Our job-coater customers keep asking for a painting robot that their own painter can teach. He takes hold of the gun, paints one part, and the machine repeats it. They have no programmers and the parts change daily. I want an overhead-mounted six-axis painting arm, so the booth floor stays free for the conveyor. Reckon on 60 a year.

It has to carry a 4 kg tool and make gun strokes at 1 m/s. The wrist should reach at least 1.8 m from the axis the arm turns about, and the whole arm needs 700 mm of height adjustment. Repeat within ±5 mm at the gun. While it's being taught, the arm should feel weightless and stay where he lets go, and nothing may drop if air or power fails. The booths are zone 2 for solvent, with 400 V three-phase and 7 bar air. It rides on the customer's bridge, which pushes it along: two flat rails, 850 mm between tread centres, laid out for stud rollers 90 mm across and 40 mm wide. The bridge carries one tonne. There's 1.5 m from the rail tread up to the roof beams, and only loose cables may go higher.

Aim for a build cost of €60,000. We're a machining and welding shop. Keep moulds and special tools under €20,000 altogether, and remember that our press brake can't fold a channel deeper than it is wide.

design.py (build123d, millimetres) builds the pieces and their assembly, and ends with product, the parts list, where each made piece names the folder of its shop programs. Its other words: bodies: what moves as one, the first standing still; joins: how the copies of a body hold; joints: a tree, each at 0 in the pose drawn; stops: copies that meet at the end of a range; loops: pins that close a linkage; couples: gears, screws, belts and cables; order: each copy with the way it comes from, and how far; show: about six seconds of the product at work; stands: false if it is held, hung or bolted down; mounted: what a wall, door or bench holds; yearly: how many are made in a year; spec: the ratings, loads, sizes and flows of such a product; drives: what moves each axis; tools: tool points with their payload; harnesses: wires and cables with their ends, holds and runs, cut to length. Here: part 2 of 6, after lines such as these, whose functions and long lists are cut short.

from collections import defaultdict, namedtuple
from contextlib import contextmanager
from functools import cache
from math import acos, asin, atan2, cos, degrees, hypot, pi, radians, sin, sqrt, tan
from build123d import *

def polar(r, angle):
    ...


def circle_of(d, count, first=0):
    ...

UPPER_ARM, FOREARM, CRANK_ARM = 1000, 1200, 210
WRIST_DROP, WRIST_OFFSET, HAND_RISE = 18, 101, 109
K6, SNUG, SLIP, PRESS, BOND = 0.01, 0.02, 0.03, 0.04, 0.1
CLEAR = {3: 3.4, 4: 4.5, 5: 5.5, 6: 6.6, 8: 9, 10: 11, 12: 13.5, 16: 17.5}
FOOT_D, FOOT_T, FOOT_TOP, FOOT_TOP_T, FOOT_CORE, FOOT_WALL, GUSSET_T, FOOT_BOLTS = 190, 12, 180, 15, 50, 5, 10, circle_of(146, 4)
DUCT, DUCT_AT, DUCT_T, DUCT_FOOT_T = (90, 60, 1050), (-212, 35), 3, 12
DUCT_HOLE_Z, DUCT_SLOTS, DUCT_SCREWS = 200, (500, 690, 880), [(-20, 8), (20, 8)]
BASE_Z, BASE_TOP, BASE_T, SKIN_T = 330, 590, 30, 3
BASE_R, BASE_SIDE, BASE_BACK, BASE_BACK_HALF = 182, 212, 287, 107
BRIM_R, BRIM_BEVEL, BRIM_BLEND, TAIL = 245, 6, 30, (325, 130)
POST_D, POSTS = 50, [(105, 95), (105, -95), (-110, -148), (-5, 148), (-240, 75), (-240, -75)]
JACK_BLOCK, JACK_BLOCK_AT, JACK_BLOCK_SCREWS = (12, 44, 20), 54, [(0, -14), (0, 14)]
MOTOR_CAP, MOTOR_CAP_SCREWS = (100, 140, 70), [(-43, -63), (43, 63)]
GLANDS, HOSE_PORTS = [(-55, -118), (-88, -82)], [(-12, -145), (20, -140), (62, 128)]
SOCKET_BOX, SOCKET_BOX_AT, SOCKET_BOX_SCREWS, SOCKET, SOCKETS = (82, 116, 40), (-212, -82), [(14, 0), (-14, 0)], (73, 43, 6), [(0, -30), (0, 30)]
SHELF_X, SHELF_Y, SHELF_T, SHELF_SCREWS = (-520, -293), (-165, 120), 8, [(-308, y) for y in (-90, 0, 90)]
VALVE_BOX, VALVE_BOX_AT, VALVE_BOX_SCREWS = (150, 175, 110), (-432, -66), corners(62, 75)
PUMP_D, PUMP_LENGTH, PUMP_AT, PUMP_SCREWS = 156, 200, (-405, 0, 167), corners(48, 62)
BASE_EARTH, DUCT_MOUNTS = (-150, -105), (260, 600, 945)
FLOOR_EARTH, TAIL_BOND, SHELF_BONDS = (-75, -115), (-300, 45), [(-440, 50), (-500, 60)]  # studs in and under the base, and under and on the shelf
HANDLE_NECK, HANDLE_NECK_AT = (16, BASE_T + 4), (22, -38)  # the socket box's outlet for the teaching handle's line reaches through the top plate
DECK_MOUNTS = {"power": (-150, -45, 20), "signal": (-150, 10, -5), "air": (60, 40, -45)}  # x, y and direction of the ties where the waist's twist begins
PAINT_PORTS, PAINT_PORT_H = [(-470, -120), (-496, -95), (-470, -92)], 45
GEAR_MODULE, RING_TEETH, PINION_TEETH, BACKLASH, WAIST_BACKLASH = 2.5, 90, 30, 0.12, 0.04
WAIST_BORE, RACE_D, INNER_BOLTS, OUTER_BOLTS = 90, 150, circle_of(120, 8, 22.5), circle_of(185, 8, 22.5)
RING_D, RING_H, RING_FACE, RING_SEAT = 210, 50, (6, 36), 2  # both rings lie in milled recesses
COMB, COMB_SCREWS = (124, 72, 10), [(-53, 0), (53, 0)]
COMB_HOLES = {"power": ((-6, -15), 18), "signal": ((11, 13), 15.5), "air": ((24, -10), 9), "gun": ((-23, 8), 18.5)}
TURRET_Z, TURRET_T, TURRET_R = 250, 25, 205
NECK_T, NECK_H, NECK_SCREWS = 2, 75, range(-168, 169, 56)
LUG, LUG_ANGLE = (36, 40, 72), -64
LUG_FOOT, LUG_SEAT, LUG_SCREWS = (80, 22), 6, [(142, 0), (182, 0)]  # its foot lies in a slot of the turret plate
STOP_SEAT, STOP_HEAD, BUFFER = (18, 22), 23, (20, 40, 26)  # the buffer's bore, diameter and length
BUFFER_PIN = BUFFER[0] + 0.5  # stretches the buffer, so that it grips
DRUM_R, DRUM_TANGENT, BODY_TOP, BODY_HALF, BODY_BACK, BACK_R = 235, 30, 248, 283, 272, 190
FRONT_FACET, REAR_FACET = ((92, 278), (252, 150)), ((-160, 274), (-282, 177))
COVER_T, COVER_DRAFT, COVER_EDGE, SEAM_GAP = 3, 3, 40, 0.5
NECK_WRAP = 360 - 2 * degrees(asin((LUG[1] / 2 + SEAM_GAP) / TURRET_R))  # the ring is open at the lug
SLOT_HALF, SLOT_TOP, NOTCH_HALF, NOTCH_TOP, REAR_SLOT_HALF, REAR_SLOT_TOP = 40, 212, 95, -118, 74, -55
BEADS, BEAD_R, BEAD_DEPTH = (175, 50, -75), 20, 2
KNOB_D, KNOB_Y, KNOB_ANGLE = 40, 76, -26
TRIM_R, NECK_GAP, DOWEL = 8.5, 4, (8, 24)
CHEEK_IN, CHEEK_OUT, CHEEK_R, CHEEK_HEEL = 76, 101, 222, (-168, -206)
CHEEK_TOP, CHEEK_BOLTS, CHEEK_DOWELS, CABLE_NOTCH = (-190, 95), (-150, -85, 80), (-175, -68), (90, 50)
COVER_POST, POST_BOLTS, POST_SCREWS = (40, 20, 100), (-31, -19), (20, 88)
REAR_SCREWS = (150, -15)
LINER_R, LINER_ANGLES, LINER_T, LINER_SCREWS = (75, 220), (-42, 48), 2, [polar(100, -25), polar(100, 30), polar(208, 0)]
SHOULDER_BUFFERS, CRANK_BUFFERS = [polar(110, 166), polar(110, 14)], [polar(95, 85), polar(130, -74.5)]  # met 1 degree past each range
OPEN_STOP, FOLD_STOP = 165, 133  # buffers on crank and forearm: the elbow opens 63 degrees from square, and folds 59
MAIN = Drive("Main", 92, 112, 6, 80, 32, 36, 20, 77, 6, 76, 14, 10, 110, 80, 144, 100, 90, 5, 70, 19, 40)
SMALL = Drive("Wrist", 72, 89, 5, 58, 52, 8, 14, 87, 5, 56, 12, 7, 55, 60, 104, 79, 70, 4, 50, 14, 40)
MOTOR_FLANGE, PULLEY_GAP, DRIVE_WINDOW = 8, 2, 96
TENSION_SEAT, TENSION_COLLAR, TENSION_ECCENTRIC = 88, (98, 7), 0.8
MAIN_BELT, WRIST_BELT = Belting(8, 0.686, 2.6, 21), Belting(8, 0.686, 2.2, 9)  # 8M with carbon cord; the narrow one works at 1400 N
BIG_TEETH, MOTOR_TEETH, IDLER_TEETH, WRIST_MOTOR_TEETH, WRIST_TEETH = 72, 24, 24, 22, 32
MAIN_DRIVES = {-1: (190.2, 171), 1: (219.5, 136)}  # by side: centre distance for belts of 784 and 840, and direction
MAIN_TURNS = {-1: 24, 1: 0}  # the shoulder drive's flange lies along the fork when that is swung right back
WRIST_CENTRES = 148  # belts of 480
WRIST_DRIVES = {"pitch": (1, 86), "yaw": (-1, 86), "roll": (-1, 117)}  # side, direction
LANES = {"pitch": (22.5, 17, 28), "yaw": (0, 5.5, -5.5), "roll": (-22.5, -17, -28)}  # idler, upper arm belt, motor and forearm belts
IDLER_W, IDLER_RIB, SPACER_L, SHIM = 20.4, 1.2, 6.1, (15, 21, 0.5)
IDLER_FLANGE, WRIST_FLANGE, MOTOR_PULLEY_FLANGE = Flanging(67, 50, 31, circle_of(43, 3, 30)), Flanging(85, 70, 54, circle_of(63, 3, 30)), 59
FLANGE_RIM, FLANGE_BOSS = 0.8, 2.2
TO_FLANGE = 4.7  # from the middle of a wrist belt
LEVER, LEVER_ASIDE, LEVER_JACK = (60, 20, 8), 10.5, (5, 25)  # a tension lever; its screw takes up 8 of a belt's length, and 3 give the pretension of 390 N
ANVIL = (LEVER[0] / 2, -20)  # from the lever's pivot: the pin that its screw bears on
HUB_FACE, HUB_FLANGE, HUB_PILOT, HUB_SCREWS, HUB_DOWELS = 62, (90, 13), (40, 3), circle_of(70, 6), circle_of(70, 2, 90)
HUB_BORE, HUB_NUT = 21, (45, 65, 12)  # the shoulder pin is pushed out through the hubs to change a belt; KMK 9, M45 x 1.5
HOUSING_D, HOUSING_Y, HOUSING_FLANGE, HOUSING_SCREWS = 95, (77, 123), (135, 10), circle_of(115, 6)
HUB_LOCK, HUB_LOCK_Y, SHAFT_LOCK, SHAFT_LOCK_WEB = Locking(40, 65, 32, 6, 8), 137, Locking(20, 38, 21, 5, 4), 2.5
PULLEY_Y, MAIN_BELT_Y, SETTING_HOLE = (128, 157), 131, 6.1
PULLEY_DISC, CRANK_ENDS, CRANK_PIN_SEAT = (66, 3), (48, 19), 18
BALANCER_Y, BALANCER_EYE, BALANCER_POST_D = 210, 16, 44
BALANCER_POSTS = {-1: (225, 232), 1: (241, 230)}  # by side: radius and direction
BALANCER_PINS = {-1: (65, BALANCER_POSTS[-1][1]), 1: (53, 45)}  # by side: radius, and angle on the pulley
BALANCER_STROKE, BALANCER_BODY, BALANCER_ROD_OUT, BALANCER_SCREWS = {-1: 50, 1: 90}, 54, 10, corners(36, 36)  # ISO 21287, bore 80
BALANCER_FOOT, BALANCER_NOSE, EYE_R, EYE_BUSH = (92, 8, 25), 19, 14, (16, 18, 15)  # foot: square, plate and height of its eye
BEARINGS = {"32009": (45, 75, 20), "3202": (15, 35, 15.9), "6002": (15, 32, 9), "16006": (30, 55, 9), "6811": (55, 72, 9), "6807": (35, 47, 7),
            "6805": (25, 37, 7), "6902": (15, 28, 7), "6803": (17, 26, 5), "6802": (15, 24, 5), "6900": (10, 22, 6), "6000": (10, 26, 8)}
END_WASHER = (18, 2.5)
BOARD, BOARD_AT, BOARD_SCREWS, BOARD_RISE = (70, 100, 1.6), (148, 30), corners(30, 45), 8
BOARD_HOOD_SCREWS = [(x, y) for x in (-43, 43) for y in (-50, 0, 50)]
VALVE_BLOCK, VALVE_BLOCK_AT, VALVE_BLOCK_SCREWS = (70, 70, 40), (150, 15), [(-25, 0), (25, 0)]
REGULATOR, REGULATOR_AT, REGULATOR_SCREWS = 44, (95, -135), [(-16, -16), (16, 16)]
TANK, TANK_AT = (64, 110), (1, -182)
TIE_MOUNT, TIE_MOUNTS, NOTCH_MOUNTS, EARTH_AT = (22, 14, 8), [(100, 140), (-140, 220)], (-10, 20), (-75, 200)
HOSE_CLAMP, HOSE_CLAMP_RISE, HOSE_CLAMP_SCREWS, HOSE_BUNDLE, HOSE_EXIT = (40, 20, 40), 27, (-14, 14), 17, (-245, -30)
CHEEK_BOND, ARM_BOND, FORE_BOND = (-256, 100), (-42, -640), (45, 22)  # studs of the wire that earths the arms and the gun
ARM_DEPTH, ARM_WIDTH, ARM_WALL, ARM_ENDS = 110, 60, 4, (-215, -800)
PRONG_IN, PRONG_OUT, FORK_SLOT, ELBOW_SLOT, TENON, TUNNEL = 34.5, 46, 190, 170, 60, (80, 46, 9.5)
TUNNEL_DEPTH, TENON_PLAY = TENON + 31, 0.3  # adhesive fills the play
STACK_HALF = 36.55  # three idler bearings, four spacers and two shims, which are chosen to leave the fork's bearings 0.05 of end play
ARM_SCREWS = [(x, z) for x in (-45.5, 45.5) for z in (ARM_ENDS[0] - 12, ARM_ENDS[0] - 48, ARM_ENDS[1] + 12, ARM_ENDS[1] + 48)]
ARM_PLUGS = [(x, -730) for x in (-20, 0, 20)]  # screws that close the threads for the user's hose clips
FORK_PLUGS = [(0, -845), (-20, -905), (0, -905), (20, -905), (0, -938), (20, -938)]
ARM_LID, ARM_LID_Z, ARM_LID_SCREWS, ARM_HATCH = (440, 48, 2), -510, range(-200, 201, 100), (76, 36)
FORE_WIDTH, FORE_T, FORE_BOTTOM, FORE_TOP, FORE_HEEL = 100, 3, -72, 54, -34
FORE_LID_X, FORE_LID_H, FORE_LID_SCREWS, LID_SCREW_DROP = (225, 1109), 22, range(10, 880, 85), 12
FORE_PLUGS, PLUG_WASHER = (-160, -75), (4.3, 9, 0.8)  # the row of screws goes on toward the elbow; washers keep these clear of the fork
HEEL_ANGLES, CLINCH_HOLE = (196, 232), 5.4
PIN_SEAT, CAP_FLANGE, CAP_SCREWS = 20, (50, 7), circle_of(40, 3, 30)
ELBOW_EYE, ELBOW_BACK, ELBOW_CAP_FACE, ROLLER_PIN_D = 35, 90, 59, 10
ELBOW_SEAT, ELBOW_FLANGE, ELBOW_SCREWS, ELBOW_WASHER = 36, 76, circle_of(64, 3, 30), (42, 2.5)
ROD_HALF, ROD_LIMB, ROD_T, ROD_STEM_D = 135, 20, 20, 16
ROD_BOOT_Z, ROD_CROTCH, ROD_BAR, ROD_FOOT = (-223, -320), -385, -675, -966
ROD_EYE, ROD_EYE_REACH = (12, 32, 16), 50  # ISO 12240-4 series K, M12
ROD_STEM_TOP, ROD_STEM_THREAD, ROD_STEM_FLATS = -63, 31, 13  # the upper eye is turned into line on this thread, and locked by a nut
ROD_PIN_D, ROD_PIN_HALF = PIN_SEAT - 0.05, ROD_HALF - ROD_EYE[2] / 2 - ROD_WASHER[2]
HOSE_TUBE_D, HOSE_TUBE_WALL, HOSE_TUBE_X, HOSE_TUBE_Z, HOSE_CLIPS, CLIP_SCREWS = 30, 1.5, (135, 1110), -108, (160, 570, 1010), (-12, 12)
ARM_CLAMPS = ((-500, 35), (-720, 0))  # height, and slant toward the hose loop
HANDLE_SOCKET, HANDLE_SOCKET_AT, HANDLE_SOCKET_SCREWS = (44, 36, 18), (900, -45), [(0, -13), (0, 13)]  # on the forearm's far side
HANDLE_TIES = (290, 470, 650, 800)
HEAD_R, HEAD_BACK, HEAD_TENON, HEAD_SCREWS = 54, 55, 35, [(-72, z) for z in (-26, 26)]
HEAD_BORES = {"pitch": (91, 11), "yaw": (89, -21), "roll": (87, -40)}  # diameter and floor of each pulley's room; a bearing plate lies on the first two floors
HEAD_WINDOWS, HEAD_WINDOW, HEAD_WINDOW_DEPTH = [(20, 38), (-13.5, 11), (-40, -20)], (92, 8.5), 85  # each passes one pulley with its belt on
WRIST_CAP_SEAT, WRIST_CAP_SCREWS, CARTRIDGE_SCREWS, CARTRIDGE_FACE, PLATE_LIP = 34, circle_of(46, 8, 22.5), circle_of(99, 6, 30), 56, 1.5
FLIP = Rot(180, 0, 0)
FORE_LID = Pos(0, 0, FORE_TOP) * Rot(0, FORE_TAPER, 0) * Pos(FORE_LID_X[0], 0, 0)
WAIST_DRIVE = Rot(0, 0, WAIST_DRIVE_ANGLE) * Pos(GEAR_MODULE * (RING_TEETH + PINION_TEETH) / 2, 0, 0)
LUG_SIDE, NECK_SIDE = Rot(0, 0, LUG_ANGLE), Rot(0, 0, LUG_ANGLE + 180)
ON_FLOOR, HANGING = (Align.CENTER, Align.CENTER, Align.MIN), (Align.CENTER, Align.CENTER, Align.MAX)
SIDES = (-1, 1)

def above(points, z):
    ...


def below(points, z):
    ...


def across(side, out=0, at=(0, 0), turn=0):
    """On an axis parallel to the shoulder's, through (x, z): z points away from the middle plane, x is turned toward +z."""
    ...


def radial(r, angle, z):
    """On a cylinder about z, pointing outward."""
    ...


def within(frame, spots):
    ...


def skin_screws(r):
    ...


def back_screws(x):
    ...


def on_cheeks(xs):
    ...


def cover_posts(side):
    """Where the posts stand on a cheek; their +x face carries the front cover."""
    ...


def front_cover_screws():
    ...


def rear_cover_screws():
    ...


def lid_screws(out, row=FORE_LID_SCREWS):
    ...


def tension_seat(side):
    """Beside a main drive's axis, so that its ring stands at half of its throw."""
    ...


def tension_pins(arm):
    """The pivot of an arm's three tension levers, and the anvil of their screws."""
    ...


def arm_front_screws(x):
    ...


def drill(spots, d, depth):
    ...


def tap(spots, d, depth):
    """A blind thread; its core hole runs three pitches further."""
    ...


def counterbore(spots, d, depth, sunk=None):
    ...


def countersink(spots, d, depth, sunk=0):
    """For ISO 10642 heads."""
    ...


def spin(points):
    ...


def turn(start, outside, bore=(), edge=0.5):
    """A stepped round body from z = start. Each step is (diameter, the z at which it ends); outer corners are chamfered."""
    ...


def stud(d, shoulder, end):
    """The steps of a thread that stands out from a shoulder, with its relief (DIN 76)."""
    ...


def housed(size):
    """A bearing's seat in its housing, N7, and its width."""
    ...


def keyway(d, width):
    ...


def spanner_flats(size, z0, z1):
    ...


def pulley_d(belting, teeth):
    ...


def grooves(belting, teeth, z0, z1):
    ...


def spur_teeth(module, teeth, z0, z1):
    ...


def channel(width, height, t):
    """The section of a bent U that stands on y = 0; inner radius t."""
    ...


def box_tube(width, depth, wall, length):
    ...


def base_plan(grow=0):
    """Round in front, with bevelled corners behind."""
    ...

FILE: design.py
def make_top_plate():
    with BuildPart() as plate:
        extrude(Pos(0, 0, BASE_TOP - BASE_T) * base_plan(), BASE_T)
        with BuildSketch(Plane(WAIST_DRIVE * Pos(0, 0, BASE_TOP))):
            with Locations((0, 10)):
                RectangleRounded(MAIN.motor + 8, MAIN.motor + 28, 16)
        extrude(amount=-BASE_T, mode=Mode.SUBTRACT)
        counterbore(above(POSTS, BASE_TOP), 12, BASE_T)
        drill(above(FOOT_BOLTS, BASE_TOP), 16, BASE_T)
        drill(above(GLANDS, BASE_TOP), 32, BASE_T)
        drill(above(HOSE_PORTS, BASE_TOP), 16, BASE_T)
        drill([Pos(*SOCKET_BOX_AT) * Pos(*HANDLE_NECK_AT, BASE_TOP)], CLEAR[HANDLE_NECK[0]], BASE_T)
        tap(within(WAIST_DRIVE, above(MOTOR_CAP_SCREWS, BASE_TOP)), 5, 10)
        tap(within(Pos(*DUCT_AT), above(DUCT_SCREWS, BASE_TOP)), 8, 16)
        tap(within(Pos(*SOCKET_BOX_AT), above(SOCKET_BOX_SCREWS, BASE_TOP)), 5, 13)
        tap(below([BASE_EARTH, *[at[:2] for at in DECK_MOUNTS.values()]], BASE_TOP - BASE_T), 4, 10)
        tap(skin_screws(BASE_R) + back_screws(BASE_BACK), 5, 10)
    return plate.part


def make_base_post():
    length = BASE_TOP - BASE_Z - 2 * BASE_T
    with BuildPart() as post:
        turn(0, [(POST_D, length)], edge=1)
        tap([Pos(0, 0, length), FLIP], 12, 26)
    return post.part


def skin(keep):
    """The base's wall, parted at the rear corners."""
    with BuildSketch(Plane.XY.offset(BASE_Z + BASE_T + SEAM_GAP), mode=Mode.PRIVATE) as wall:
        add(base_plan(SKIN_T))
        add(base_plan(), mode=Mode.SUBTRACT)
        Polygon(*keep, *[(x, -y) for x, y in keep[::-1]], align=None, mode=Mode.INTERSECT)
    extrude(wall.sketch, BASE_TOP - BASE_Z - BASE_T - SEAM_GAP)


def make_front_skin():
    with BuildPart() as wall:
        skin([(BRIM_R, BRIM_R), (-BASE_SIDE, BRIM_R)])
        drill(skin_screws(BASE_R + SKIN_T), CLEAR[5], 2 * SKIN_T)
    return wall.part


def make_rear_skin():
    with BuildPart() as wall:
        skin([(20 - BASE_SIDE, BASE_R - 20), (-BASE_SIDE - 100, BASE_R + 100)])
        drill(back_screws(BASE_BACK + SKIN_T), CLEAR[5], SKIN_T)
    return wall.part


def make_motor_cap():
    return box_tube(*MOTOR_CAP[:2], SKIN_T, MOTOR_CAP[2])


def make_motor_cap_lid():
    with BuildPart() as lid:
        with BuildSketch():
            RectangleRounded(*MOTOR_CAP[:2], SKIN_T)
        extrude(amount=SKIN_T)
        drill(above(MOTOR_CAP_SCREWS, SKIN_T), CLEAR[5], SKIN_T)
    return lid.part


def make_shelf():
    with BuildPart() as shelf:
        with BuildSketch():
            with Locations((sum(SHELF_X) / 2, sum(SHELF_Y) / 2)):
                RectangleRounded(SHELF_X[1] - SHELF_X[0], SHELF_Y[1] - SHELF_Y[0], 8)
        extrude(amount=SHELF_T)
        drill(above(SHELF_SCREWS, SHELF_T), CLEAR[8], SHELF_T)
        drill(within(Pos(*VALVE_BOX_AT), above(VALVE_BOX_SCREWS, SHELF_T)), CLEAR[6], SHELF_T)
        drill(within(Pos(*PUMP_AT[:2]), above(PUMP_SCREWS, SHELF_T)), 6, SHELF_T)
        drill(above(PAINT_PORTS, SHELF_T), 18, SHELF_T)
        drill(above(SHELF_BONDS, SHELF_T), 4, SHELF_T)
    return shelf.part


def make_cable_comb():
    """Holds the lines apart where their twist through the waist ends"""
    with BuildPart() as comb:
        with BuildSketch():
            RectangleRounded(*COMB[:2], 12)
        extrude(amount=COMB[2])
        drill(above(COMB_SCREWS, COMB[2]), CLEAR[6], COMB[2])
        for at, d in COMB_HOLES.values():
            drill(above([at], COMB[2]), d, COMB[2])
    return comb.part


def make_jack_block():
    with BuildPart() as block:
        Box(*JACK_BLOCK, align=ON_FLOOR)
        drill(above(JACK_BLOCK_SCREWS, JACK_BLOCK[2]), CLEAR[6], JACK_BLOCK[2])
        drill([radial(JACK_BLOCK[0] / 2, 0, JACK_BLOCK[2] / 2)], 6, JACK_BLOCK[0])
    return block.part


def make_waist_pinion():
    z0, z1 = pulley_span(MAIN)
    with BuildPart() as pinion:
        turn(z0, [(GEAR_MODULE * (PINION_TEETH + 2) - 0.5, z1)], lock_bore())
        spur_teeth(GEAR_MODULE, PINION_TEETH, z0, z1)
    return pinion.part


# ======== Turret

def make_turret_plate():
    with BuildPart() as plate:
        Cylinder(TURRET_R, TURRET_T, align=ON_FLOOR)
        Hole(WAIST_BORE / 2)
        drill([Pos(0, 0, TURRET_T)], RING_D + BOND, RING_SEAT)
        with BuildSketch(Plane(LUG_SIDE * Pos(TURRET_R, 0, TURRET_T))):
            RectangleRounded(2 * LUG_FOOT[0] + 20, LUG[1] + BOND, 9)
        extrude(amount=-LUG_SEAT, mode=Mode.SUBTRACT)
        tap(above(OUTER_BOLTS, TURRET_T - RING_SEAT), 8, 15)
        counterbore(above(on_cheeks(CHEEK_BOLTS), TURRET_T), 10, TURRET_T)
        drill(above(on_cheeks(CHEEK_DOWELS), TURRET_T), DOWEL[0] + SNUG, TURRET_T)
        drill(above(COMB_SCREWS, TURRET_T), 6, TURRET_T)
        tap([NECK_SIDE * radial(TURRET_R, a, TURRET_T / 2) for a in NECK_SCREWS], 4, 9)
        drill(within(LUG_SIDE, above(LUG_SCREWS, TURRET_T)), 12, TURRET_T)
    return plate.part


def make_neck_ring():
    with BuildPart() as ring:
        turn(0, [(2 * (TURRET_R + NECK_T), NECK_H)], [(2 * TURRET_R, NECK_H)], edge=0)
        with BuildSketch():
            Polygon((0, 0), polar(2 * TURRET_R, NECK_WRAP / 2), polar(2 * TURRET_R, -NECK_WRAP / 2), align=None)
        extrude(amount=NECK_H, mode=Mode.SUBTRACT)
        drill([radial(TURRET_R + NECK_T, a, TURRET_T / 2) for a in NECK_SCREWS], CLEAR[4], 2 * NECK_T)
    return ring.part


def make_stop_lug():
    """Meets the waist's buffers. Its foot takes the blow to the flanks of a slot in the turret plate."""
    (out, width, height), heel, floor = LUG, TURRET_R + SEAM_GAP, TURRET_T - LUG_SEAT
    toe, top = TURRET_R - LUG_FOOT[0], floor + LUG_FOOT[1]
    with BuildPart() as lug:
        with BuildSketch(Plane.XZ) as side:
            Polygon((toe, floor), (heel, floor), (heel, 0), (TURRET_R + out, 0), (TURRET_R + out, height), (heel, height), (heel, top), (toe, top), align=None)
            fillet(side.vertices().sort_by_distance((heel, top))[0], 10)
        extrude(amount=width / 2, both=True)
        drill(above(LUG_SCREWS, top), CLEAR[12], LUG_FOOT[1])
    return lug.part


def make_stop_pin():
    """Its head keeps the buffer on, and is too small to be struck"""
    with BuildPart() as pin:
        turn(-STOP_SEAT[1], [(STOP_SEAT[0] + PRESS, 0), (BUFFER_PIN, BUFFER[2]), (STOP_HEAD, BUFFER[2] + 2)])
    return pin.part


POST_BOLT_HOLES = [(p.X, p.Z) for post in cover_posts(1) for p in ((post * Pos(x, 0)).position for x in POST_BOLTS)]


def cheek(side):
    """A side plate of the turret, seen from -y: its x and y are the turret's x and z"""
    t, back = CHEEK_OUT - CHEEK_IN, COVER_T - BODY_BACK
    with BuildPart() as plate:
        with BuildSketch() as outline:
            with BuildLine():
                drum = ThreePointArc((0, -CHEEK_R), (CHEEK_R, 0), polar(CHEEK_R, DRUM_TANGENT))
                brow = drum @ 1 + (drum % 1) * 130
                Polyline(drum @ 1, brow, (CHEEK_TOP[1], brow.Y + 12), (CHEEK_TOP[1], TURRET_Z), (CHEEK_TOP[0], TURRET_Z), (CHEEK_TOP[0], 230),
                         (back, 185), (back, -30), CHEEK_HEEL, drum @ 0)
            make_face()
            fillet(outline.vertices().sort_by_distance(CHEEK_HEEL)[0], BALANCER_POST_D / 2)
            fillet(outline.vertices().filter_by_position(Axis.Y, brow.Y + 1, TURRET_Z - 1), 9)
            with Locations((0, TURRET_Z)):
                RectangleRounded(CABLE_NOTCH[0], 2 * CABLE_NOTCH[1], 12, mode=Mode.SUBTRACT)
            with Locations(polar(*MAIN_DRIVES[-side])):
                RectangleRounded(DRIVE_WINDOW, DRIVE_WINDOW, 9, MAIN_TURNS[-side], mode=Mode.SUBTRACT)
        extrude(amount=t)
        Hole(HOUSING_D / 2)
        drill(above(HOUSING_SCREWS, t), 8, t)
        drill(above(CRANK_BUFFERS if side > 0 else SHOULDER_BUFFERS, t), STOP_SEAT[0], t)
        seats = [(MAIN, polar(*MAIN_DRIVES[side]), MAIN_TURNS[side])] + [(SMALL, polar(WRIST_CENTRES, a), 0) for s, a in WRIST_DRIVES.values() if s == side]
        drill(above([tension_seat(side)], t), TENSION_SEAT, t)
        drill(above([at for _, at, _ in seats[1:]], t), SMALL.nose_d + 2, t)  # a wrist drive slides to tension its belt
        for drive, at, turned in seats:
            drill(within(Pos(*at), above(circle_of(drive.bolt, 4, 45 + turned), t)), drive.screw, t)
        drill(above([polar(*BALANCER_POSTS[side])], t), 20, t)
        drill(above(POST_BOLT_HOLES, t), CLEAR[6], t)
        outside, inside = ((lambda p: below(p, 0)), (lambda p: above(p, t)))[::side]
        tap(within(Pos(*REGULATOR_AT), outside([(side * y, x) for x, y in REGULATOR_SCREWS])), 4, 10)
        tap(outside([*TIE_MOUNTS, EARTH_AT]) + [across(1, TURRET_Z - CABLE_NOTCH[1], (x, t / 2)) for x in NOTCH_MOUNTS], 4, 10)
        if side > 0:
            tap(within(Pos(*BOARD_AT), outside(BOARD_SCREWS)), 3, 9)
            tap(within(Pos(*BOARD_AT), outside(BOARD_HOOD_SCREWS)), 4, 11)
            tap(inside([*LINER_SCREWS, CHEEK_BOND]), 4, 9)
            tap(inside([(HOSE_EXIT[0] + x, HOSE_EXIT[1]) for x in HOSE_CLAMP_SCREWS]), 4, 9)
        else:
            tap(within(Pos(*VALVE_BLOCK_AT), outside(VALVE_BLOCK_SCREWS)), 5, 12)
            drill(above([TANK_AT], t), 10, t)
        tap([across(1, TURRET_Z, (x, t / 2)) for x in CHEEK_BOLTS], 10, 24)
        drill([across(1, TURRET_Z, (x, t / 2)) for x in CHEEK_DOWELS], DOWEL[0] - K6, DOWEL[1] / 2)
        tap([Pos(0, z, 0) * radial(-back, 180, t / 2) for z in REAR_SCREWS], 5, 12)
    return plate.part


def make_shoulder_cheek():
    return cheek(-1)


def make_crank_cheek():
    return cheek(1)


def make_slot_liner():
    """Keeps overspray that enters the rod's slot off the cheek."""
    with BuildPart() as liner:
        with BuildSketch():
            Circle(LINER_R[1])
            Circle(LINER_R[0], mode=Mode.SUBTRACT)
            Polygon((0, 0), *[polar(2 * LINER_R[1], a) for a in LINER_ANGLES], align=None, mode=Mode.INTERSECT)
        extrude(amount=LINER_T)
        drill(above(LINER_SCREWS, LINER_T), CLEAR[4], LINER_T)
    return liner.part


@cache
def cover_body(way, wall):
    """The solid inside the front (way 1) or rear (way -1) cover's skin, less a wall. It runs on past the seam."""
    slope, past = tan(radians(COVER_DRAFT)), -60 * way
    top, bottom = BODY_TOP + 60 * slope, -DRUM_R / cos(radians(COVER_DRAFT)) - 60 * slope
    with BuildSketch(Plane.XZ) as side:
        if way > 0:
            with BuildLine():
                drum = ThreePointArc(polar(DRUM_R, COVER_DRAFT - 90), (DRUM_R, 0), polar(DRUM_R, DRUM_TANGENT))
                end, on = drum @ 1, drum % 1
                brow = end + on * ((BODY_TOP - end.X * slope - end.Y) / (on.Y + on.X * slope))
                Polyline(end, brow, (past, top), (past, bottom), drum @ 0)
            make_face()
        else:
            taper = (past + BODY_BACK) * slope
            Polygon((past, bottom), (past, top), (-BODY_BACK, top - taper), (-BODY_BACK, bottom + taper), align=None)
            fillet(side.vertices().group_by(Axis.X)[0].sort_by(Axis.Y)[0], BACK_R)
        if wall:
            offset(amount=-wall, kind=Kind.INTERSECTION)
    with BuildSketch() as plan:
        half = [(past, BODY_HALF + 60 * slope), *(FRONT_FACET if way > 0 else REAR_FACET)]
        Polygon(*[*half, *[(x, -y) for x, y in half[::-1]]][::-way], align=None)
        if wall:
            offset(amount=-wall, kind=Kind.INTERSECTION)
    with BuildPart() as body:
        extrude(side.sketch, 2 * BODY_HALF, both=True)
        extrude(plan.sketch, 2 * BODY_TOP, both=True, mode=Mode.INTERSECT)
        smooth = lambda e: abs(e.center().Y) < 1 and e.center().Z < SLOT_TOP
        fillet([e for e in body.edges() if abs(e.center().X - past) > 10 and not smooth(e)], COVER_EDGE - wall)
        if way < 0:
            with Locations(*[Pos(0, s * (BODY_HALF + BEAD_R - BEAD_DEPTH), z) * Rot(0, 0, s * COVER_DRAFT) * Rot(0, 90, 0) for s in SIDES for z in BEADS]):
                Cylinder(BEAD_R + wall, 2 * BODY_BACK, mode=Mode.SUBTRACT)
    return body.part


def cover_shell(way):
    add(cover_body(way, 0))
    add(cover_body(way, COVER_T), mode=Mode.SUBTRACT)
    split(bisect_by=Plane.YZ.offset(way * SEAM_GAP), keep=Keep.TOP if way > 0 else Keep.BOTTOM)
    with BuildSketch(Plane.XY.offset(SLOT_TOP), mode=Mode.PRIVATE) as neck:
        with Locations((sum(CHEEK_TOP) / 2, 0)):
            RectangleRounded(CHEEK_TOP[1] - CHEEK_TOP[0] + 2 * NECK_GAP, 2 * (CHEEK_OUT + NECK_GAP), TRIM_R)
    extrude(neck.sketch, 60, mode=Mode.SUBTRACT)


def cover_slot(way, half, top):
    with BuildSketch(Plane.YZ, mode=Mode.PRIVATE) as slot:
        with Locations((0, top)):
            RectangleRounded(2 * half, 600, TRIM_R, align=(Align.CENTER, Align.MAX))
    extrude(slot.sketch, way * 300, mode=Mode.SUBTRACT)


KNOB = Pos(0, KNOB_Y, 0) * Rot(0, -KNOB_ANGLE, 0) * radial(DRUM_R, 0, 0)


def make_front_cover():
    with BuildPart() as cover:
        cover_shell(1)
        cover_slot(1, SLOT_HALF, SLOT_TOP)
        cover_slot(1, NOTCH_HALF, NOTCH_TOP)
        drill(front_cover_screws(), CLEAR[5], 2 * COVER_T)
        drill([KNOB], CLEAR[8], 2 * COVER_T)
    return cover.part


def make_rear_cover():
    with BuildPart() as cover:
        cover_shell(-1)
        cover_slot(-1, REAR_SLOT_HALF, REAR_SLOT_TOP)
        drill(rear_cover_screws(), CLEAR[5], 2 * COVER_T)
    return cover.part


def make_cover_post():
    with BuildPart() as post:
        Box(*COVER_POST, align=(Align.MAX, Align.CENTER, Align.MIN))
        tap(below([(x, 0) for x in POST_BOLTS], 0), 6, 13)
        tap([radial(0, 0, z) for z in POST_SCREWS], 5, 12)
    return post.part


# ======== Shoulder

def make_bearing_housing():
    (y0, y1), (seat, width) = HOUSING_Y, housed("32009")
    with BuildPart() as housing:
        turn(y0, [(HOUSING_D - SLIP, CHEEK_OUT), (HOUSING_FLANGE[0], CHEEK_OUT + HOUSING_FLANGE[1]), (HOUSING_D, y1)],
             [(seat, y0 + width), (67, y1 - width), (seat, y1)])
        drill(above(HOUSING_SCREWS, CHEEK_OUT + HOUSING_FLANGE[1]), CLEAR[8], HOUSING_FLANGE[1])
    return housing.part


def make_shoulder_hub():
    back, end, seat = HUB_FACE + HUB_FLANGE[1], HUB_LOCK_Y + HUB_LOCK.length, HOUSING_Y[1] - 4
    with BuildPart() as hub:
        turn(HUB_FACE - HUB_PILOT[1], [(HUB_PILOT[0] - SLIP, HUB_FACE), (HUB_FLANGE[0], back), (54, HOUSING_Y[0]), (45 + SNUG, seat),
                                      *stud(HUB_NUT[0], seat, HOUSING_Y[1] + HUB_NUT[2] + 1), (HUB_LOCK.bore - K6, end)], [(HUB_BORE, end)])
        counterbore(above(HUB_SCREWS, back), 8, HUB_FLANGE[1])
        drill(above(HUB_DOWELS, back), DOWEL[0] + SNUG, HUB_FLANGE[1])
    return hub.part


def make_axis_pulley():
    """Clears the bearings' nut. While it is clamped, with the arm plumb and the crank level, a pin through the setting hole into a housing screw's socket clocks it."""
    y0, y1 = PULLEY_Y
    with BuildPart() as pulley:
        turn(y0, [(pulley_d(MAIN_BELT, BIG_TEETH), y1)], [(HUB_NUT[1] + 5, HUB_LOCK_Y - 1.5), (HUB_LOCK.d - 8, HUB_LOCK_Y), (HUB_LOCK.d, y1)])
        grooves(MAIN_BELT, BIG_TEETH, y0, y1)
        drill(above([polar(*pin) for pin in BALANCER_PINS.values()], y1), 16, y1 - y0)
        drill(above([HOUSING_SCREWS[2]], y1), SETTING_HOLE, y1 - y0)
    return pulley.part


def pulley_span(drive):
    """From the shoulder of a clutch's shaft to its end; a keyed pulley reaches just past it, so that its end screw clamps it."""
    return drive.nose_l + drive.encoder_l + PULLEY_GAP, drive.shaft_l + (1 if drive is SMALL else 0)


def lock_bore():
    """The steps of a main drive's first wheel: its web lies on the shaft's shoulder, behind the locking assembly."""
    z0, z1 = pulley_span(MAIN)
    return [(MAIN.shaft + BOND, z0 + SHAFT_LOCK_WEB), (SHAFT_LOCK.d, z1)]


def round_collar(angle):
    return radial(TENSION_COLLAR[0] / 2, angle, CHEEK_OUT + TENSION_COLLAR[1] / 2)


def make_tension_ring():
    """Turned by a pin spanner, its eccentric bore shifts a main drive and then bears the belt's pull."""
    top = CHEEK_OUT + TENSION_COLLAR[1]
    with BuildPart() as ring:
        turn(CHEEK_IN + 5, [(TENSION_SEAT - 0.1, CHEEK_OUT), (TENSION_COLLAR[0], top)])
        drill([Pos(TENSION_ECCENTRIC, 0, top)], MAIN.nose_d + 0.1, top)
        drill([round_collar(180)], 4, 12)
        drill([round_collar(a) for a in (60, 120, 240, 300)], 4.2, 5)
    return ring.part


def make_drive_pulley():
    (z0, z1), d = pulley_span(MAIN), pulley_d(MAIN_BELT, MOTOR_TEETH)
    lane = MAIN_BELT_Y - CHEEK_IN - 1
    with BuildPart() as pulley:
        turn(z0, [(PULLEY_DISC[0], lane), (d, z1)], lock_bore())
        grooves(MAIN_BELT, MOTOR_TEETH, lane, z1)
    return pulley.part


def make_pulley_disc():
    with BuildPart() as disc:
        Cylinder(PULLEY_DISC[0] / 2, PULLEY_DISC[1], align=ON_FLOOR)
        Hole(CLEAR[6] / 2)
    return disc.part


def make_outer_lane_pulley():
    (z0, z1), d = pulley_span(SMALL), pulley_d(WRIST_BELT, WRIST_MOTOR_TEETH)
    lane = CHEEK_OUT - LANES["pitch"][2]
    with BuildPart() as pulley:
        turn(z0, [(MOTOR_PULLEY_FLANGE, lane - TO_FLANGE), (d, lane + 5.5), (24, z1)], [(SMALL.shaft, z1)], edge=0.3)
        grooves(WRIST_BELT, WRIST_MOTOR_TEETH, lane - TO_FLANGE, lane + 5.5)
        keyway(SMALL.shaft, SMALL.key)
    return pulley.part


def make_middle_lane_pulley():
    z0, d = pulley_span(SMALL)[0], pulley_d(WRIST_BELT, WRIST_MOTOR_TEETH)
    lane = CHEEK_OUT + LANES["yaw"][2]
    with BuildPart() as pulley:
        turn(z0, [(28, lane - 7), (MOTOR_PULLEY_FLANGE, lane - TO_FLANGE), (d, CHEEK_OUT)], [(SMALL.shaft, CHEEK_OUT)], edge=0.3)
        grooves(WRIST_BELT, WRIST_MOTOR_TEETH, lane - TO_FLANGE, CHEEK_OUT)
        keyway(SMALL.shaft, SMALL.key)
    return pulley.part


IDLER_D, WRIST_PULLEY_D = pulley_d(WRIST_BELT, IDLER_TEETH), pulley_d(WRIST_BELT, WRIST_TEETH)


def make_double_idler():
    """Its two flange rings also keep its bearing in."""
    half, (d, boss, _, spots) = IDLER_W / 2, IDLER_FLANGE
    floor = half - FLANGE_BOSS
    with BuildPart() as idler:
        turn(-half, [(IDLER_D, -IDLER_RIB / 2), (d, IDLER_RIB / 2), (IDLER_D, half)], [(boss, -floor), (housed("3202")[0], floor), (boss, half)], edge=0.3)
        grooves(WRIST_BELT, IDLER_TEETH, IDLER_RIB / 2, half)
        grooves(WRIST_BELT, IDLER_TEETH, -half, -IDLER_RIB / 2)
        tap(above(spots, floor) + within(FLIP, above(spots, floor)), 3, 6.5)
    return idler.part


def flange_ring(flanging):
    """The pulley's face is z = 0."""
    with BuildPart() as ring:
        turn(-FLANGE_BOSS, [(flanging.boss - BOND, 0), (flanging.d, FLANGE_RIM)], [(flanging.bore, FLANGE_RIM)], edge=0)
        countersink(above(flanging.screws, FLANGE_RIM), 3, FLANGE_RIM + FLANGE_BOSS)
    return ring.part


def make_flange_ring():
    return flange_ring(IDLER_FLANGE)


def make_wrist_flange_ring():
    return flange_ring(WRIST_FLANGE)


def make_end_washer():
    with BuildPart() as washer:
        turn(0, [END_WASHER], [(CLEAR[6], END_WASHER[1])], edge=0)
    return washer.part


def make_idler_spacer():
    with BuildPart() as spacer:
        turn(0, [(20, SPACER_L)], [(15.1, SPACER_L)], edge=0.3)
    return spacer.part


PIN_HALF = STACK_HALF + BEARINGS["6002"][2]
PIN_LOCK = radial(PIN_SEAT / 2, 150, 53)  # where the crank's set screw bears on the shoulder pin


def make_shoulder_pin():
    with BuildPart() as pin:
        turn(0.2 - PIN_HALF, [(15 - K6, PIN_HALF), (PIN_SEAT - 0.05, HUB_FACE - HUB_PILOT[1] - 0.5)])
        tap(below([(0, 0)], 0.2 - PIN_HALF), 6, 16)
    return pin.part


def make_crank():
    with BuildPart() as crank:
        with BuildSketch(Plane.XY.offset(PRONG_OUT + 1)) as outline:
            lean = degrees(acos((CRANK_ENDS[0] - CRANK_ENDS[1]) / CRANK_ARM))
            (x0, y0), (x1, y1) = polar(CRANK_ENDS[0], lean), polar(CRANK_ENDS[1], lean)
            waist = (sqrt(CRANK_ENDS[0] ** 2 - CRANK_ENDS[1] ** 2), -CRANK_ENDS[1])  # the straight upper edge passes under the pitch drive
            with BuildLine():
                root = ThreePointArc((x0, y0), (-CRANK_ENDS[0], 0), waist)
                tip = ThreePointArc((CRANK_ARM, -CRANK_ENDS[1]), (CRANK_ARM + CRANK_ENDS[1], 0), (CRANK_ARM + x1, y1))
                Line(root @ 1, tip @ 0)
                Line(tip @ 1, root @ 0)
            make_face()
            fillet(outline.vertices().sort_by_distance(waist)[0], 30)
        extrude(amount=HUB_FACE - PRONG_OUT - 1)
        drill([Pos(0, 0, HUB_FACE)], HUB_PILOT[0], HUB_PILOT[1] + 0.5)
        Hole(PIN_SEAT / 2)
        drill(above(HUB_SCREWS, HUB_FACE), 8, 20)
        drill(above(HUB_DOWELS, HUB_FACE), DOWEL[0] - K6, 20)
        rim = PIN_LOCK * Pos(0, 0, CRANK_ENDS[0] - PIN_SEAT / 2)
        drill([rim], 6, CRANK_ENDS[0])
        drill([rim], CLEAR[6], 26)
        drill([Pos(CRANK_ARM, 0, HUB_FACE)], CRANK_PIN_SEAT, 20)
        drill([Pos(OPEN_STOP, 0, HUB_FACE)], STOP_SEAT[0], 20)
    return crank.part


def make_crank_pin():
    """A nut draws its wide collar against the crank, so that the collar takes the rod's moment."""
    half, face = ROD_EYE[2] / 2, PRONG_OUT + 1
    with BuildPart() as pin:
        turn(0.2 - half, [(ROD_EYE[0] - K6, half), (16, half + 6), (28, face - 8), (2 * CRANK_ENDS[1], face), (CRANK_PIN_SEAT - K6, HUB_FACE - 5),
                          *stud(16, HUB_FACE - 5, HUB_FACE + 8.5)])
        spanner_flats(24, half + 8, half + 22)
        tap(below([(0, 0)], 0.2 - half), 6, 16)
    return pin.part


def make_balancer_pin():
    eye = BALANCER_Y - BALANCER_EYE / 2
    with BuildPart() as pin:
        turn(PULLEY_Y[1] - 24, [*stud(16, PULLEY_Y[1], 0), (26, eye - 0.2), (BALANCER_EYE - 0.05, eye + BALANCER_EYE + 0.2)])
        spanner_flats(22, eye - 14, eye)
        tap([Pos(0, 0, eye + BALANCER_EYE + 0.2)], 6, 16)
    return pin.part


def make_balancer_post():
    eye = BALANCER_Y - BALANCER_EYE / 2
    with BuildPart() as post:
        turn(CHEEK_OUT - 24, [*stud(20, CHEEK_OUT, 0), (BALANCER_POST_D, PULLEY_Y[1]), (30, eye - 0.2), (BALANCER_EYE - 0.05, eye + BALANCER_EYE + 0.2)])
        spanner_flats(27, eye - 16, eye)
        tap([Pos(0, 0, eye + BALANCER_EYE + 0.2)], 6, 16)
    return post.part


def make_balancer_foot():
    """Its eye is the origin, and the cylinder stands on its +x face."""
    square, t, height = BALANCER_FOOT
    with BuildPart() as foot:
        with BuildSketch(Plane.YZ.offset(height)):
            RectangleRounded(square, square, 10)
        extrude(amount=-t)
        with Locations((height, 0)):
            Box(height + EYE_R, 2 * EYE_R + 4, BALANCER_EYE, align=(Align.MAX, Align.CENTER, Align.CENTER))
        Hole(EYE_BUSH[1] / 2)
        drill(within(radial(height, 0, 0), above(BALANCER_SCREWS, 0)), CLEAR[10], t)
    return foot.part


def make_balancer_eye():
    """Screws into the piston rod, whose end is the origin."""
    with BuildPart() as eye:
        turn(-20, [*stud(12, 0, -20), (2 * EYE_R + 2, BALANCER_NOSE + EYE_R)])
        spanner_flats(BALANCER_EYE, -1, BALANCER_NOSE + EYE_R + 1)
        drill([radial(EYE_R, 0, BALANCER_NOSE)], EYE_BUSH[1], 2 * EYE_R)
    return eye.part


# ======== Upper arm

def tenon(z, way):
    """Enters the arm's tube from its end at z; the wrist belts pass through it."""
    with BuildSketch(Plane.XY.offset(z), mode=Mode.PRIVATE) as plug:
        RectangleRounded(ARM_DEPTH - 2 * ARM_WALL - TENON_PLAY, ARM_WIDTH - 2 * ARM_WALL - TENON_PLAY, 2)
    extrude(plug.sketch, way * TENON)
    with BuildSketch(Plane.XY.offset(z + way * TENON), mode=Mode.PRIVATE) as tunnel:
        RectangleRounded(*TUNNEL)
    extrude(tunnel.sketch, -way * TUNNEL_DEPTH, mode=Mode.SUBTRACT)
    tap([across(side, ARM_WIDTH / 2 - ARM_WALL, at) for side in SIDES for at in ARM_SCREWS if abs(at[1] - z) < TENON], 5, 12)


def fork_slot(z, way, back=ARM_DEPTH):
    with BuildSketch(Plane.YZ.offset(-back), mode=Mode.PRIVATE) as slot:
        with Locations((0, z + way * 200)):
            RectangleRounded(2 * PRONG_IN, 400, TUNNEL[2])
    extrude(slot.sketch, 2 * ARM_DEPTH, mode=Mode.SUBTRACT)


def fork_seats(size, z):
    drill([across(side, HUB_FACE, (0, z)) for side in SIDES], housed(size)[0], HUB_FACE - STACK_HALF)
    drill([across(side, HUB_FACE, (0, z)) for side in SIDES], BEARINGS[size][1] - 4, HUB_FACE)

def make_shoulder_fork():
    half = ARM_DEPTH / 2
    with BuildPart() as fork:
        with BuildSketch(Plane.XZ.offset(-PRONG_OUT)):
            Circle(half)
            Rectangle(ARM_DEPTH, -ARM_ENDS[0], align=(Align.CENTER, Align.MAX))
        extrude(amount=PRONG_OUT + HUB_FACE)
        fork_slot(-FORK_SLOT, 1)
        tenon(ARM_ENDS[0], -1)
        tap(arm_front_screws(ARM_DEPTH / 2 - ARM_WALL), 4, 6)
        fork_seats("6002", 0)
        drill([across(-1, HUB_FACE)], HUB_PILOT[0], HUB_PILOT[1] + 0.5)
        tap([across(-1, HUB_FACE, at) for at in HUB_SCREWS], 8, 17)
        drill([across(-1, HUB_FACE, at) for at in HUB_DOWELS], DOWEL[0] - K6, HUB_FACE)
        countersink([across(side, face, at) for side, face in ((-1, HUB_FACE), (1, PRONG_OUT)) for at in tension_pins("upper arm")], 5, PRONG_OUT)
    return fork.part


def make_elbow_fork():
    """Open in front, where the forearm's belts pass when the elbow closes."""
    half, top, crotch = ARM_DEPTH / 2, ARM_ENDS[1], ELBOW_SLOT - UPPER_ARM
    with BuildPart() as fork:
        with BuildSketch(Plane.XZ):
            with Locations((0, -UPPER_ARM)):
                Circle(ELBOW_EYE)
            Polygon((-ELBOW_EYE, -UPPER_ARM), (ELBOW_EYE, -UPPER_ARM), (half, crotch), (half, top), (-half, top), (-half, ELBOW_BACK - UPPER_ARM), align=None)
        extrude(amount=PRONG_OUT, both=True)
        with BuildSketch(Plane.YZ):
            Polygon((ARM_WIDTH / 2, top), (PRONG_OUT, crotch + 5), (PRONG_OUT, top), align=None)
            mirror(about=Plane.YZ)
        extrude(amount=half, both=True, mode=Mode.SUBTRACT)
        fork_slot(crotch, -1, back=TUNNEL[0] / 2)
        fork_slot(ELBOW_BACK - UPPER_ARM, -1)
        tenon(top, 1)
        fork_seats("16006", -UPPER_ARM)
        drill([across(-1, PRONG_OUT, at) for at in FORK_PLUGS], 4, PRONG_OUT - PRONG_IN)
        countersink([across(-1, PRONG_OUT, at) for at in FORK_PLUGS], 4, 1)  # flush, as the forearm passes over them
    return fork.part


def make_upper_arm():
    half = ARM_WIDTH / 2
    with BuildPart() as arm:
        with Locations((0, 0, ARM_ENDS[1])):
            add(box_tube(ARM_DEPTH, ARM_WIDTH, ARM_WALL, ARM_ENDS[0] - ARM_ENDS[1]))
        drill([across(side, half, at) for side in SIDES for at in ARM_SCREWS], CLEAR[5], ARM_WALL)
        drill(arm_front_screws(ARM_DEPTH / 2), CLEAR[4], ARM_WALL)
        drill([across(-1, half, at) for at in ARM_PLUGS] + [across(1, half, ARM_BOND)], 4, ARM_WALL)
        drill([radial(ARM_DEPTH / 2, 0, ARM_LID_Z + z) for z in ARM_LID_SCREWS], 4, ARM_WALL)
        drill([across(1, half, (0, z), slant) * Pos(x, 0) for z, slant in ARM_CLAMPS for x in HOSE_CLAMP_SCREWS], 4, ARM_WALL)
        with BuildSketch(Plane.YZ.offset(ARM_DEPTH / 2)):  # hatches for threading the belts
            with Locations(*[(0, ARM_LID_Z + z + ARM_LID_SCREWS.step / 2) for z in ARM_LID_SCREWS[:-1]]):
                SlotOverall(*ARM_HATCH, rotation=90)
        extrude(amount=-ARM_WALL, mode=Mode.SUBTRACT)
    return arm.part


def make_upper_arm_lid():
    with BuildPart() as lid:
        with BuildSketch():
            RectangleRounded(*ARM_LID[:2], 6)
        extrude(amount=ARM_LID[2])
        drill(above([(x, 0) for x in ARM_LID_SCREWS], ARM_LID[2]), CLEAR[4], ARM_LID[2])
    return lid.part


def roller_pin(half):
    """Pivot or anvil of three tension levers, between an arm's walls"""
    with BuildPart() as pin:
        turn(-half, [(ROLLER_PIN_D, half)])
        tap([Pos(0, 0, half), FLIP * Pos(0, 0, half)], 5, 11)
    return pin.part


def make_upper_roller_pin():
    return roller_pin(PRONG_IN)


def make_fore_roller_pin():
    return roller_pin(FORE_WIDTH / 2 - FORE_T)


def make_tension_lever():
    """Swings on its pivot at the origin. Its screw is reached from the open side of the arm, between the belts"""
    length, height, t = LEVER
    with BuildPart() as lever:
        with BuildSketch():
            with Locations((length / 2, 0)):
                SlotCenterToCenter(length, height)
        extrude(amount=t / 2, both=True)
        Hole((ROLLER_PIN_D + BOND) / 2)
        drill([Pos(length, 0, t / 2)], 8, t)
        drill([across(1, height / 2, (ANVIL[0], 0))], LEVER_JACK[0], height)
        drill([across(1, height / 2)], 4, height / 2)
    return lever.part


def make_hose_clamp():
    """The gun's two hoses are drawn through its slightly tight bore"""
    width, length, height = HOSE_CLAMP
    with BuildPart() as clamp:
        Box(width, length, height, align=ON_FLOOR)
        drill([across(1, length / 2, (0, HOSE_CLAMP_RISE))], HOSE_BUNDLE, length)
        drill(above([(x, 0) for x in HOSE_CLAMP_SCREWS], height), CLEAR[4], height)
    return clamp.part


# ======== Elbow, forearm and rod

def make_elbow_pin():
    half = FORE_WIDTH / 2 + 4
    with BuildPart() as pin:
        turn(-half, [(15, half)])
        tap([Pos(0, 0, half), FLIP * Pos(0, 0, half)], 8, 17)
    return pin.part


def make_elbow_cap():
    """Its spigot carries a bearing of the fork, and clamps the idlers on the pin."""
    wall = FORE_WIDTH / 2
    with BuildPart() as cap:
        turn(STACK_HALF, [(BEARINGS["16006"][0] - K6, PIN_HALF), (ELBOW_SEAT - SLIP, wall), (ELBOW_FLANGE, wall + CAP_FLANGE[1]), (ELBOW_WASHER[0], ELBOW_CAP_FACE)],
             [(15 + SLIP, wall + 5), (CLEAR[8], ELBOW_CAP_FACE)])
        drill(above(ELBOW_SCREWS, wall + CAP_FLANGE[1]), CLEAR[4], CAP_FLANGE[1])
    return cap.part


def make_keeper_washer():
    with BuildPart() as washer:
        turn(0, [ELBOW_WASHER], [(CLEAR[8], ELBOW_WASHER[1])], edge=0)
    return washer.part


def make_fold_stop_pin():
    """Carries a buffer for each prong of the elbow fork"""
    half, length = FORE_WIDTH / 2 - FORE_T, BUFFER[2]
    with BuildPart() as pin:
        turn(-half, [(BUFFER_PIN, length - half), (STOP_HEAD, half - length), (BUFFER_PIN, half)])
        tap([Pos(0, 0, half), FLIP * Pos(0, 0, half)], 6, 16)
    return pin.part


HEEL_R, HEEL_Z = (FORE_TOP - FORE_BOTTOM) / 2, (FORE_TOP + FORE_BOTTOM) / 2


def forearm_side():
    """Round at the elbow, and tapering to the wrist."""
    end = FOREARM - HEAD_BACK
    with BuildSketch(mode=Mode.PRIVATE) as side:
        with BuildLine():
            heel = ThreePointArc((0, FORE_TOP), (-HEEL_R, HEEL_Z), (FORE_HEEL, HEEL_Z - sqrt(HEEL_R ** 2 - FORE_HEEL ** 2)))
            Polyline(heel @ 1, (FORE_HEEL, FORE_BOTTOM), (end, FORE_BOTTOM), (end, HEAD_R - WRIST_DROP), heel @ 0)
        make_face()
    return side.sketch


def handle_ties():
    return [across(1, FORE_WIDTH / 2, (x, HANDLE_SOCKET_AT[1]), 90) for x in HANDLE_TIES]


def forearm_half(side):
    """The channel is too deep for the brake, so two angles are welded along its bottom"""
    half = FORE_WIDTH / 2
    with BuildPart() as arm:
        extrude(Plane.YZ * Pos(0, FORE_BOTTOM, -100) * channel(FORE_WIDTH, 150, FORE_T), FOREARM + 100)
        extrude(Plane.XZ * forearm_side(), FORE_WIDTH, both=True, mode=Mode.INTERSECT)
        for x, seat, spots, d in ((0, ELBOW_SEAT, ELBOW_SCREWS, 4), (CRANK_ARM, PIN_SEAT, CAP_SCREWS, 3)):
            drill([across(side, half, (x, 0))], seat, FORE_T)
            drill(within(across(side, half, (x, 0)), above(spots, 0)), d, FORE_T)
        drill([across(side, half, (FOLD_STOP, 0))], CLEAR[6], FORE_T)
        drill(below([FORE_BOND], FORE_BOTTOM), 4, FORE_T)
        drill(within(FORE_LID, lid_screws(half)), CLEAR[4], FORE_T)
        drill(within(FORE_LID, lid_screws(half, FORE_PLUGS)), 4, FORE_T)
        drill([across(side, half, at) for at in [*tension_pins("forearm"), *[(FOREARM + x, z - WRIST_DROP) for x, z in HEAD_SCREWS]]], CLEAR[5], FORE_T)
        drill(below([(x, y) for x in HOSE_CLIPS for y in CLIP_SCREWS], FORE_BOTTOM), CLEAR[5], FORE_T)
        drill(within(across(1, half, HANDLE_SOCKET_AT), above(HANDLE_SOCKET_SCREWS, 0)), 4, FORE_T)
        drill(handle_ties(), 3, FORE_T)
        split(bisect_by=Plane(across(side)))
    return arm.part


def make_forearm_near_half():
    return forearm_half(-1)


def make_forearm_far_half():
    return forearm_half(1)


def make_forearm_heel():
    with BuildPart() as heel:
        with BuildSketch():
            Circle(HEEL_R)
            Circle(HEEL_R - FORE_T, mode=Mode.SUBTRACT)
            Polygon((0, 0), *[polar(2 * HEEL_R, a) for a in HEEL_ANGLES], align=None, mode=Mode.INTERSECT)
        extrude(amount=FORE_WIDTH / 2 - FORE_T, both=True)
    return heel.part


def make_forearm_lid():
    half = FORE_WIDTH / 2 - FORE_T
    with BuildPart() as lid:
        extrude(Plane.YZ * Rot(0, 0, 180) * channel(2 * half, FORE_LID_H, FORE_T), FORE_LID_X[1] - FORE_LID_X[0])
        drill(lid_screws(half), CLINCH_HOLE, FORE_T)
    return lid.part


def make_rod_pin():
    with BuildPart() as pin:
        turn(-ROD_PIN_HALF, [(ROD_PIN_D, ROD_PIN_HALF)])
        tap([Pos(0, 0, ROD_PIN_HALF), FLIP * Pos(0, 0, ROD_PIN_HALF)], ROD_EYE[0], 20)
    return pin.part


def make_rod_sleeve():
    wall = FORE_WIDTH / 2
    with BuildPart() as sleeve:
        turn(wall, [(CAP_FLANGE[0], wall + CAP_FLANGE[1]), (30, ROD_PIN_HALF)], [(PIN_SEAT, ROD_PIN_HALF)])
        drill(above(CAP_SCREWS, wall + CAP_FLANGE[1]), CLEAR[3], CAP_FLANGE[1])
    return sleeve.part


def make_rod_frame():
    """The A-shaped fork, drawn flat: its y runs along the rod."""
    half = ROD_LIMB / 2
    splay = atan2(ROD_HALF, ROD_CROTCH - ROD_BAR)
    knee, apex = half * tan(splay / 2), half / sin(splay)
    outside = [(half + 3, ROD_BOOT_Z[1]), (half + 3, ROD_CROTCH - 3 / tan(splay) + knee), (ROD_HALF + half, ROD_BAR + knee),
               (ROD_HALF + half, ROD_FOOT), (ROD_HALF - half, ROD_FOOT), (ROD_HALF - half, ROD_BAR - half)]
    sill = (ROD_CROTCH - apex - ROD_BAR - half) * tan(splay)
    with BuildPart() as frame:
        with BuildSketch(Plane.XY.offset(-ROD_T / 2)) as outline:
            Polygon(*[(-x, y) for x, y in outside], *outside[::-1], align=None)
            Polygon((0, ROD_CROTCH - apex), (-sill, ROD_BAR + half), (sill, ROD_BAR + half), align=None, mode=Mode.SUBTRACT)
            fillet(outline.vertices().filter_by_position(Axis.Y, ROD_FOOT + 1, ROD_BOOT_Z[1] - 1), 9)
        extrude(amount=ROD_T)
        tap([across(1, ROD_BOOT_Z[1])] + [across(-1, -ROD_FOOT, (x * ROD_HALF, 0)) for x in SIDES], 12, 27)
    return frame.part


def make_rod_head():
    top, bottom = ROD_BOOT_Z
    with BuildPart() as head:
        spin([(0, bottom), (18, bottom), (22, bottom + 6), (22, bottom + 35), (16, top - 10), (11, top), (0, top)])
        turn(bottom - 24, [*stud(12, bottom, bottom - 24), (20, bottom + 2)])
        tap([Pos(0, 0, top)], 12, 27)
        drill([radial(22, 90, bottom + 20)], 5.2, 6)  # for a pin spanner
    return head.part


def make_rod_stem():
    """Runs up inside the body's slot to the crank"""
    top, bottom = ROD_STEM_TOP, ROD_BOOT_Z[0]
    with BuildPart() as stem:
        turn(bottom - 22, [*stud(12, bottom, bottom - 22), (ROD_STEM_D, top), *stud(12, top, top + ROD_STEM_THREAD)])
        spanner_flats(ROD_STEM_FLATS, top - 20, top - 6)
    return stem.part


def make_hose_tube():
    with BuildPart() as tube:
        turn(0, [(HOSE_TUBE_D, HOSE_TUBE_X[1] - HOSE_TUBE_X[0])], [(HOSE_TUBE_D - 2 * HOSE_TUBE_WALL, HOSE_TUBE_X[1] - HOSE_TUBE_X[0])], edge=0)
    return tube.part


def make_tube_clip():
    r, rise = HOSE_TUBE_D / 2 + 5, FORE_BOTTOM - HOSE_TUBE_Z
    with BuildPart() as clip:
        with BuildSketch():
            Circle(r)
            Rectangle(2 * r, rise, align=(Align.CENTER, Align.MIN))
            Circle(HOSE_TUBE_D / 2 + 0.05, mode=Mode.SUBTRACT)
        extrude(amount=12.5, both=True)
        tap([across(1, rise, (x, 0)) for x in CLIP_SCREWS], 5, 12)
        drill([across(-1, r)], 5, 8)
    return clip.part


# ======== Wrist

def make_wrist_head():
    half, inner = FORE_WIDTH / 2, FORE_WIDTH / 2 - FORE_T
    with BuildPart() as head:
        with BuildSketch(Plane.XZ):
            Circle(HEAD_R)
            Rectangle(HEAD_BACK, 2 * HEAD_R, align=(Align.MAX, Align.CENTER))
        extrude(amount=half, both=True)
        with BuildSketch(Plane.YZ.offset(-HEAD_BACK)) as plug:
            with Locations((0, HEAD_R)):
                Rectangle(2 * inner, 2 * HEAD_R - FORE_T - SEAM_GAP, align=(Align.CENTER, Align.MAX))
            fillet(plug.vertices().group_by(Axis.Y)[0], FORE_T)
        extrude(amount=-HEAD_TENON)
        with BuildSketch(Plane.YZ.offset(-HEAD_BACK - HEAD_TENON)):
            for y0, y1 in HEAD_WINDOWS:
                with Locations(((y0 + y1) / 2, 0)):
                    RectangleRounded(y1 - y0, *HEAD_WINDOW)
        extrude(amount=HEAD_WINDOW_DEPTH, mode=Mode.SUBTRACT)
        for d, floor in HEAD_BORES.values():
            drill([across(1, half)], d, half - floor)
        drill([across(-1, half)], WRIST_CAP_SEAT, 10)
        drill([across(-1, half, at) for at in WRIST_CAP_SCREWS], 4, 10)
        tap([across(1, half, at) for at in CARTRIDGE_SCREWS], 4, 8)
        drill([across(side, inner, at) for side in SIDES for at in HEAD_SCREWS], 5, 12)
    return head.part


def plate_seat(axis):
    return HEAD_BORES[axis][1] + PLATE_LIP
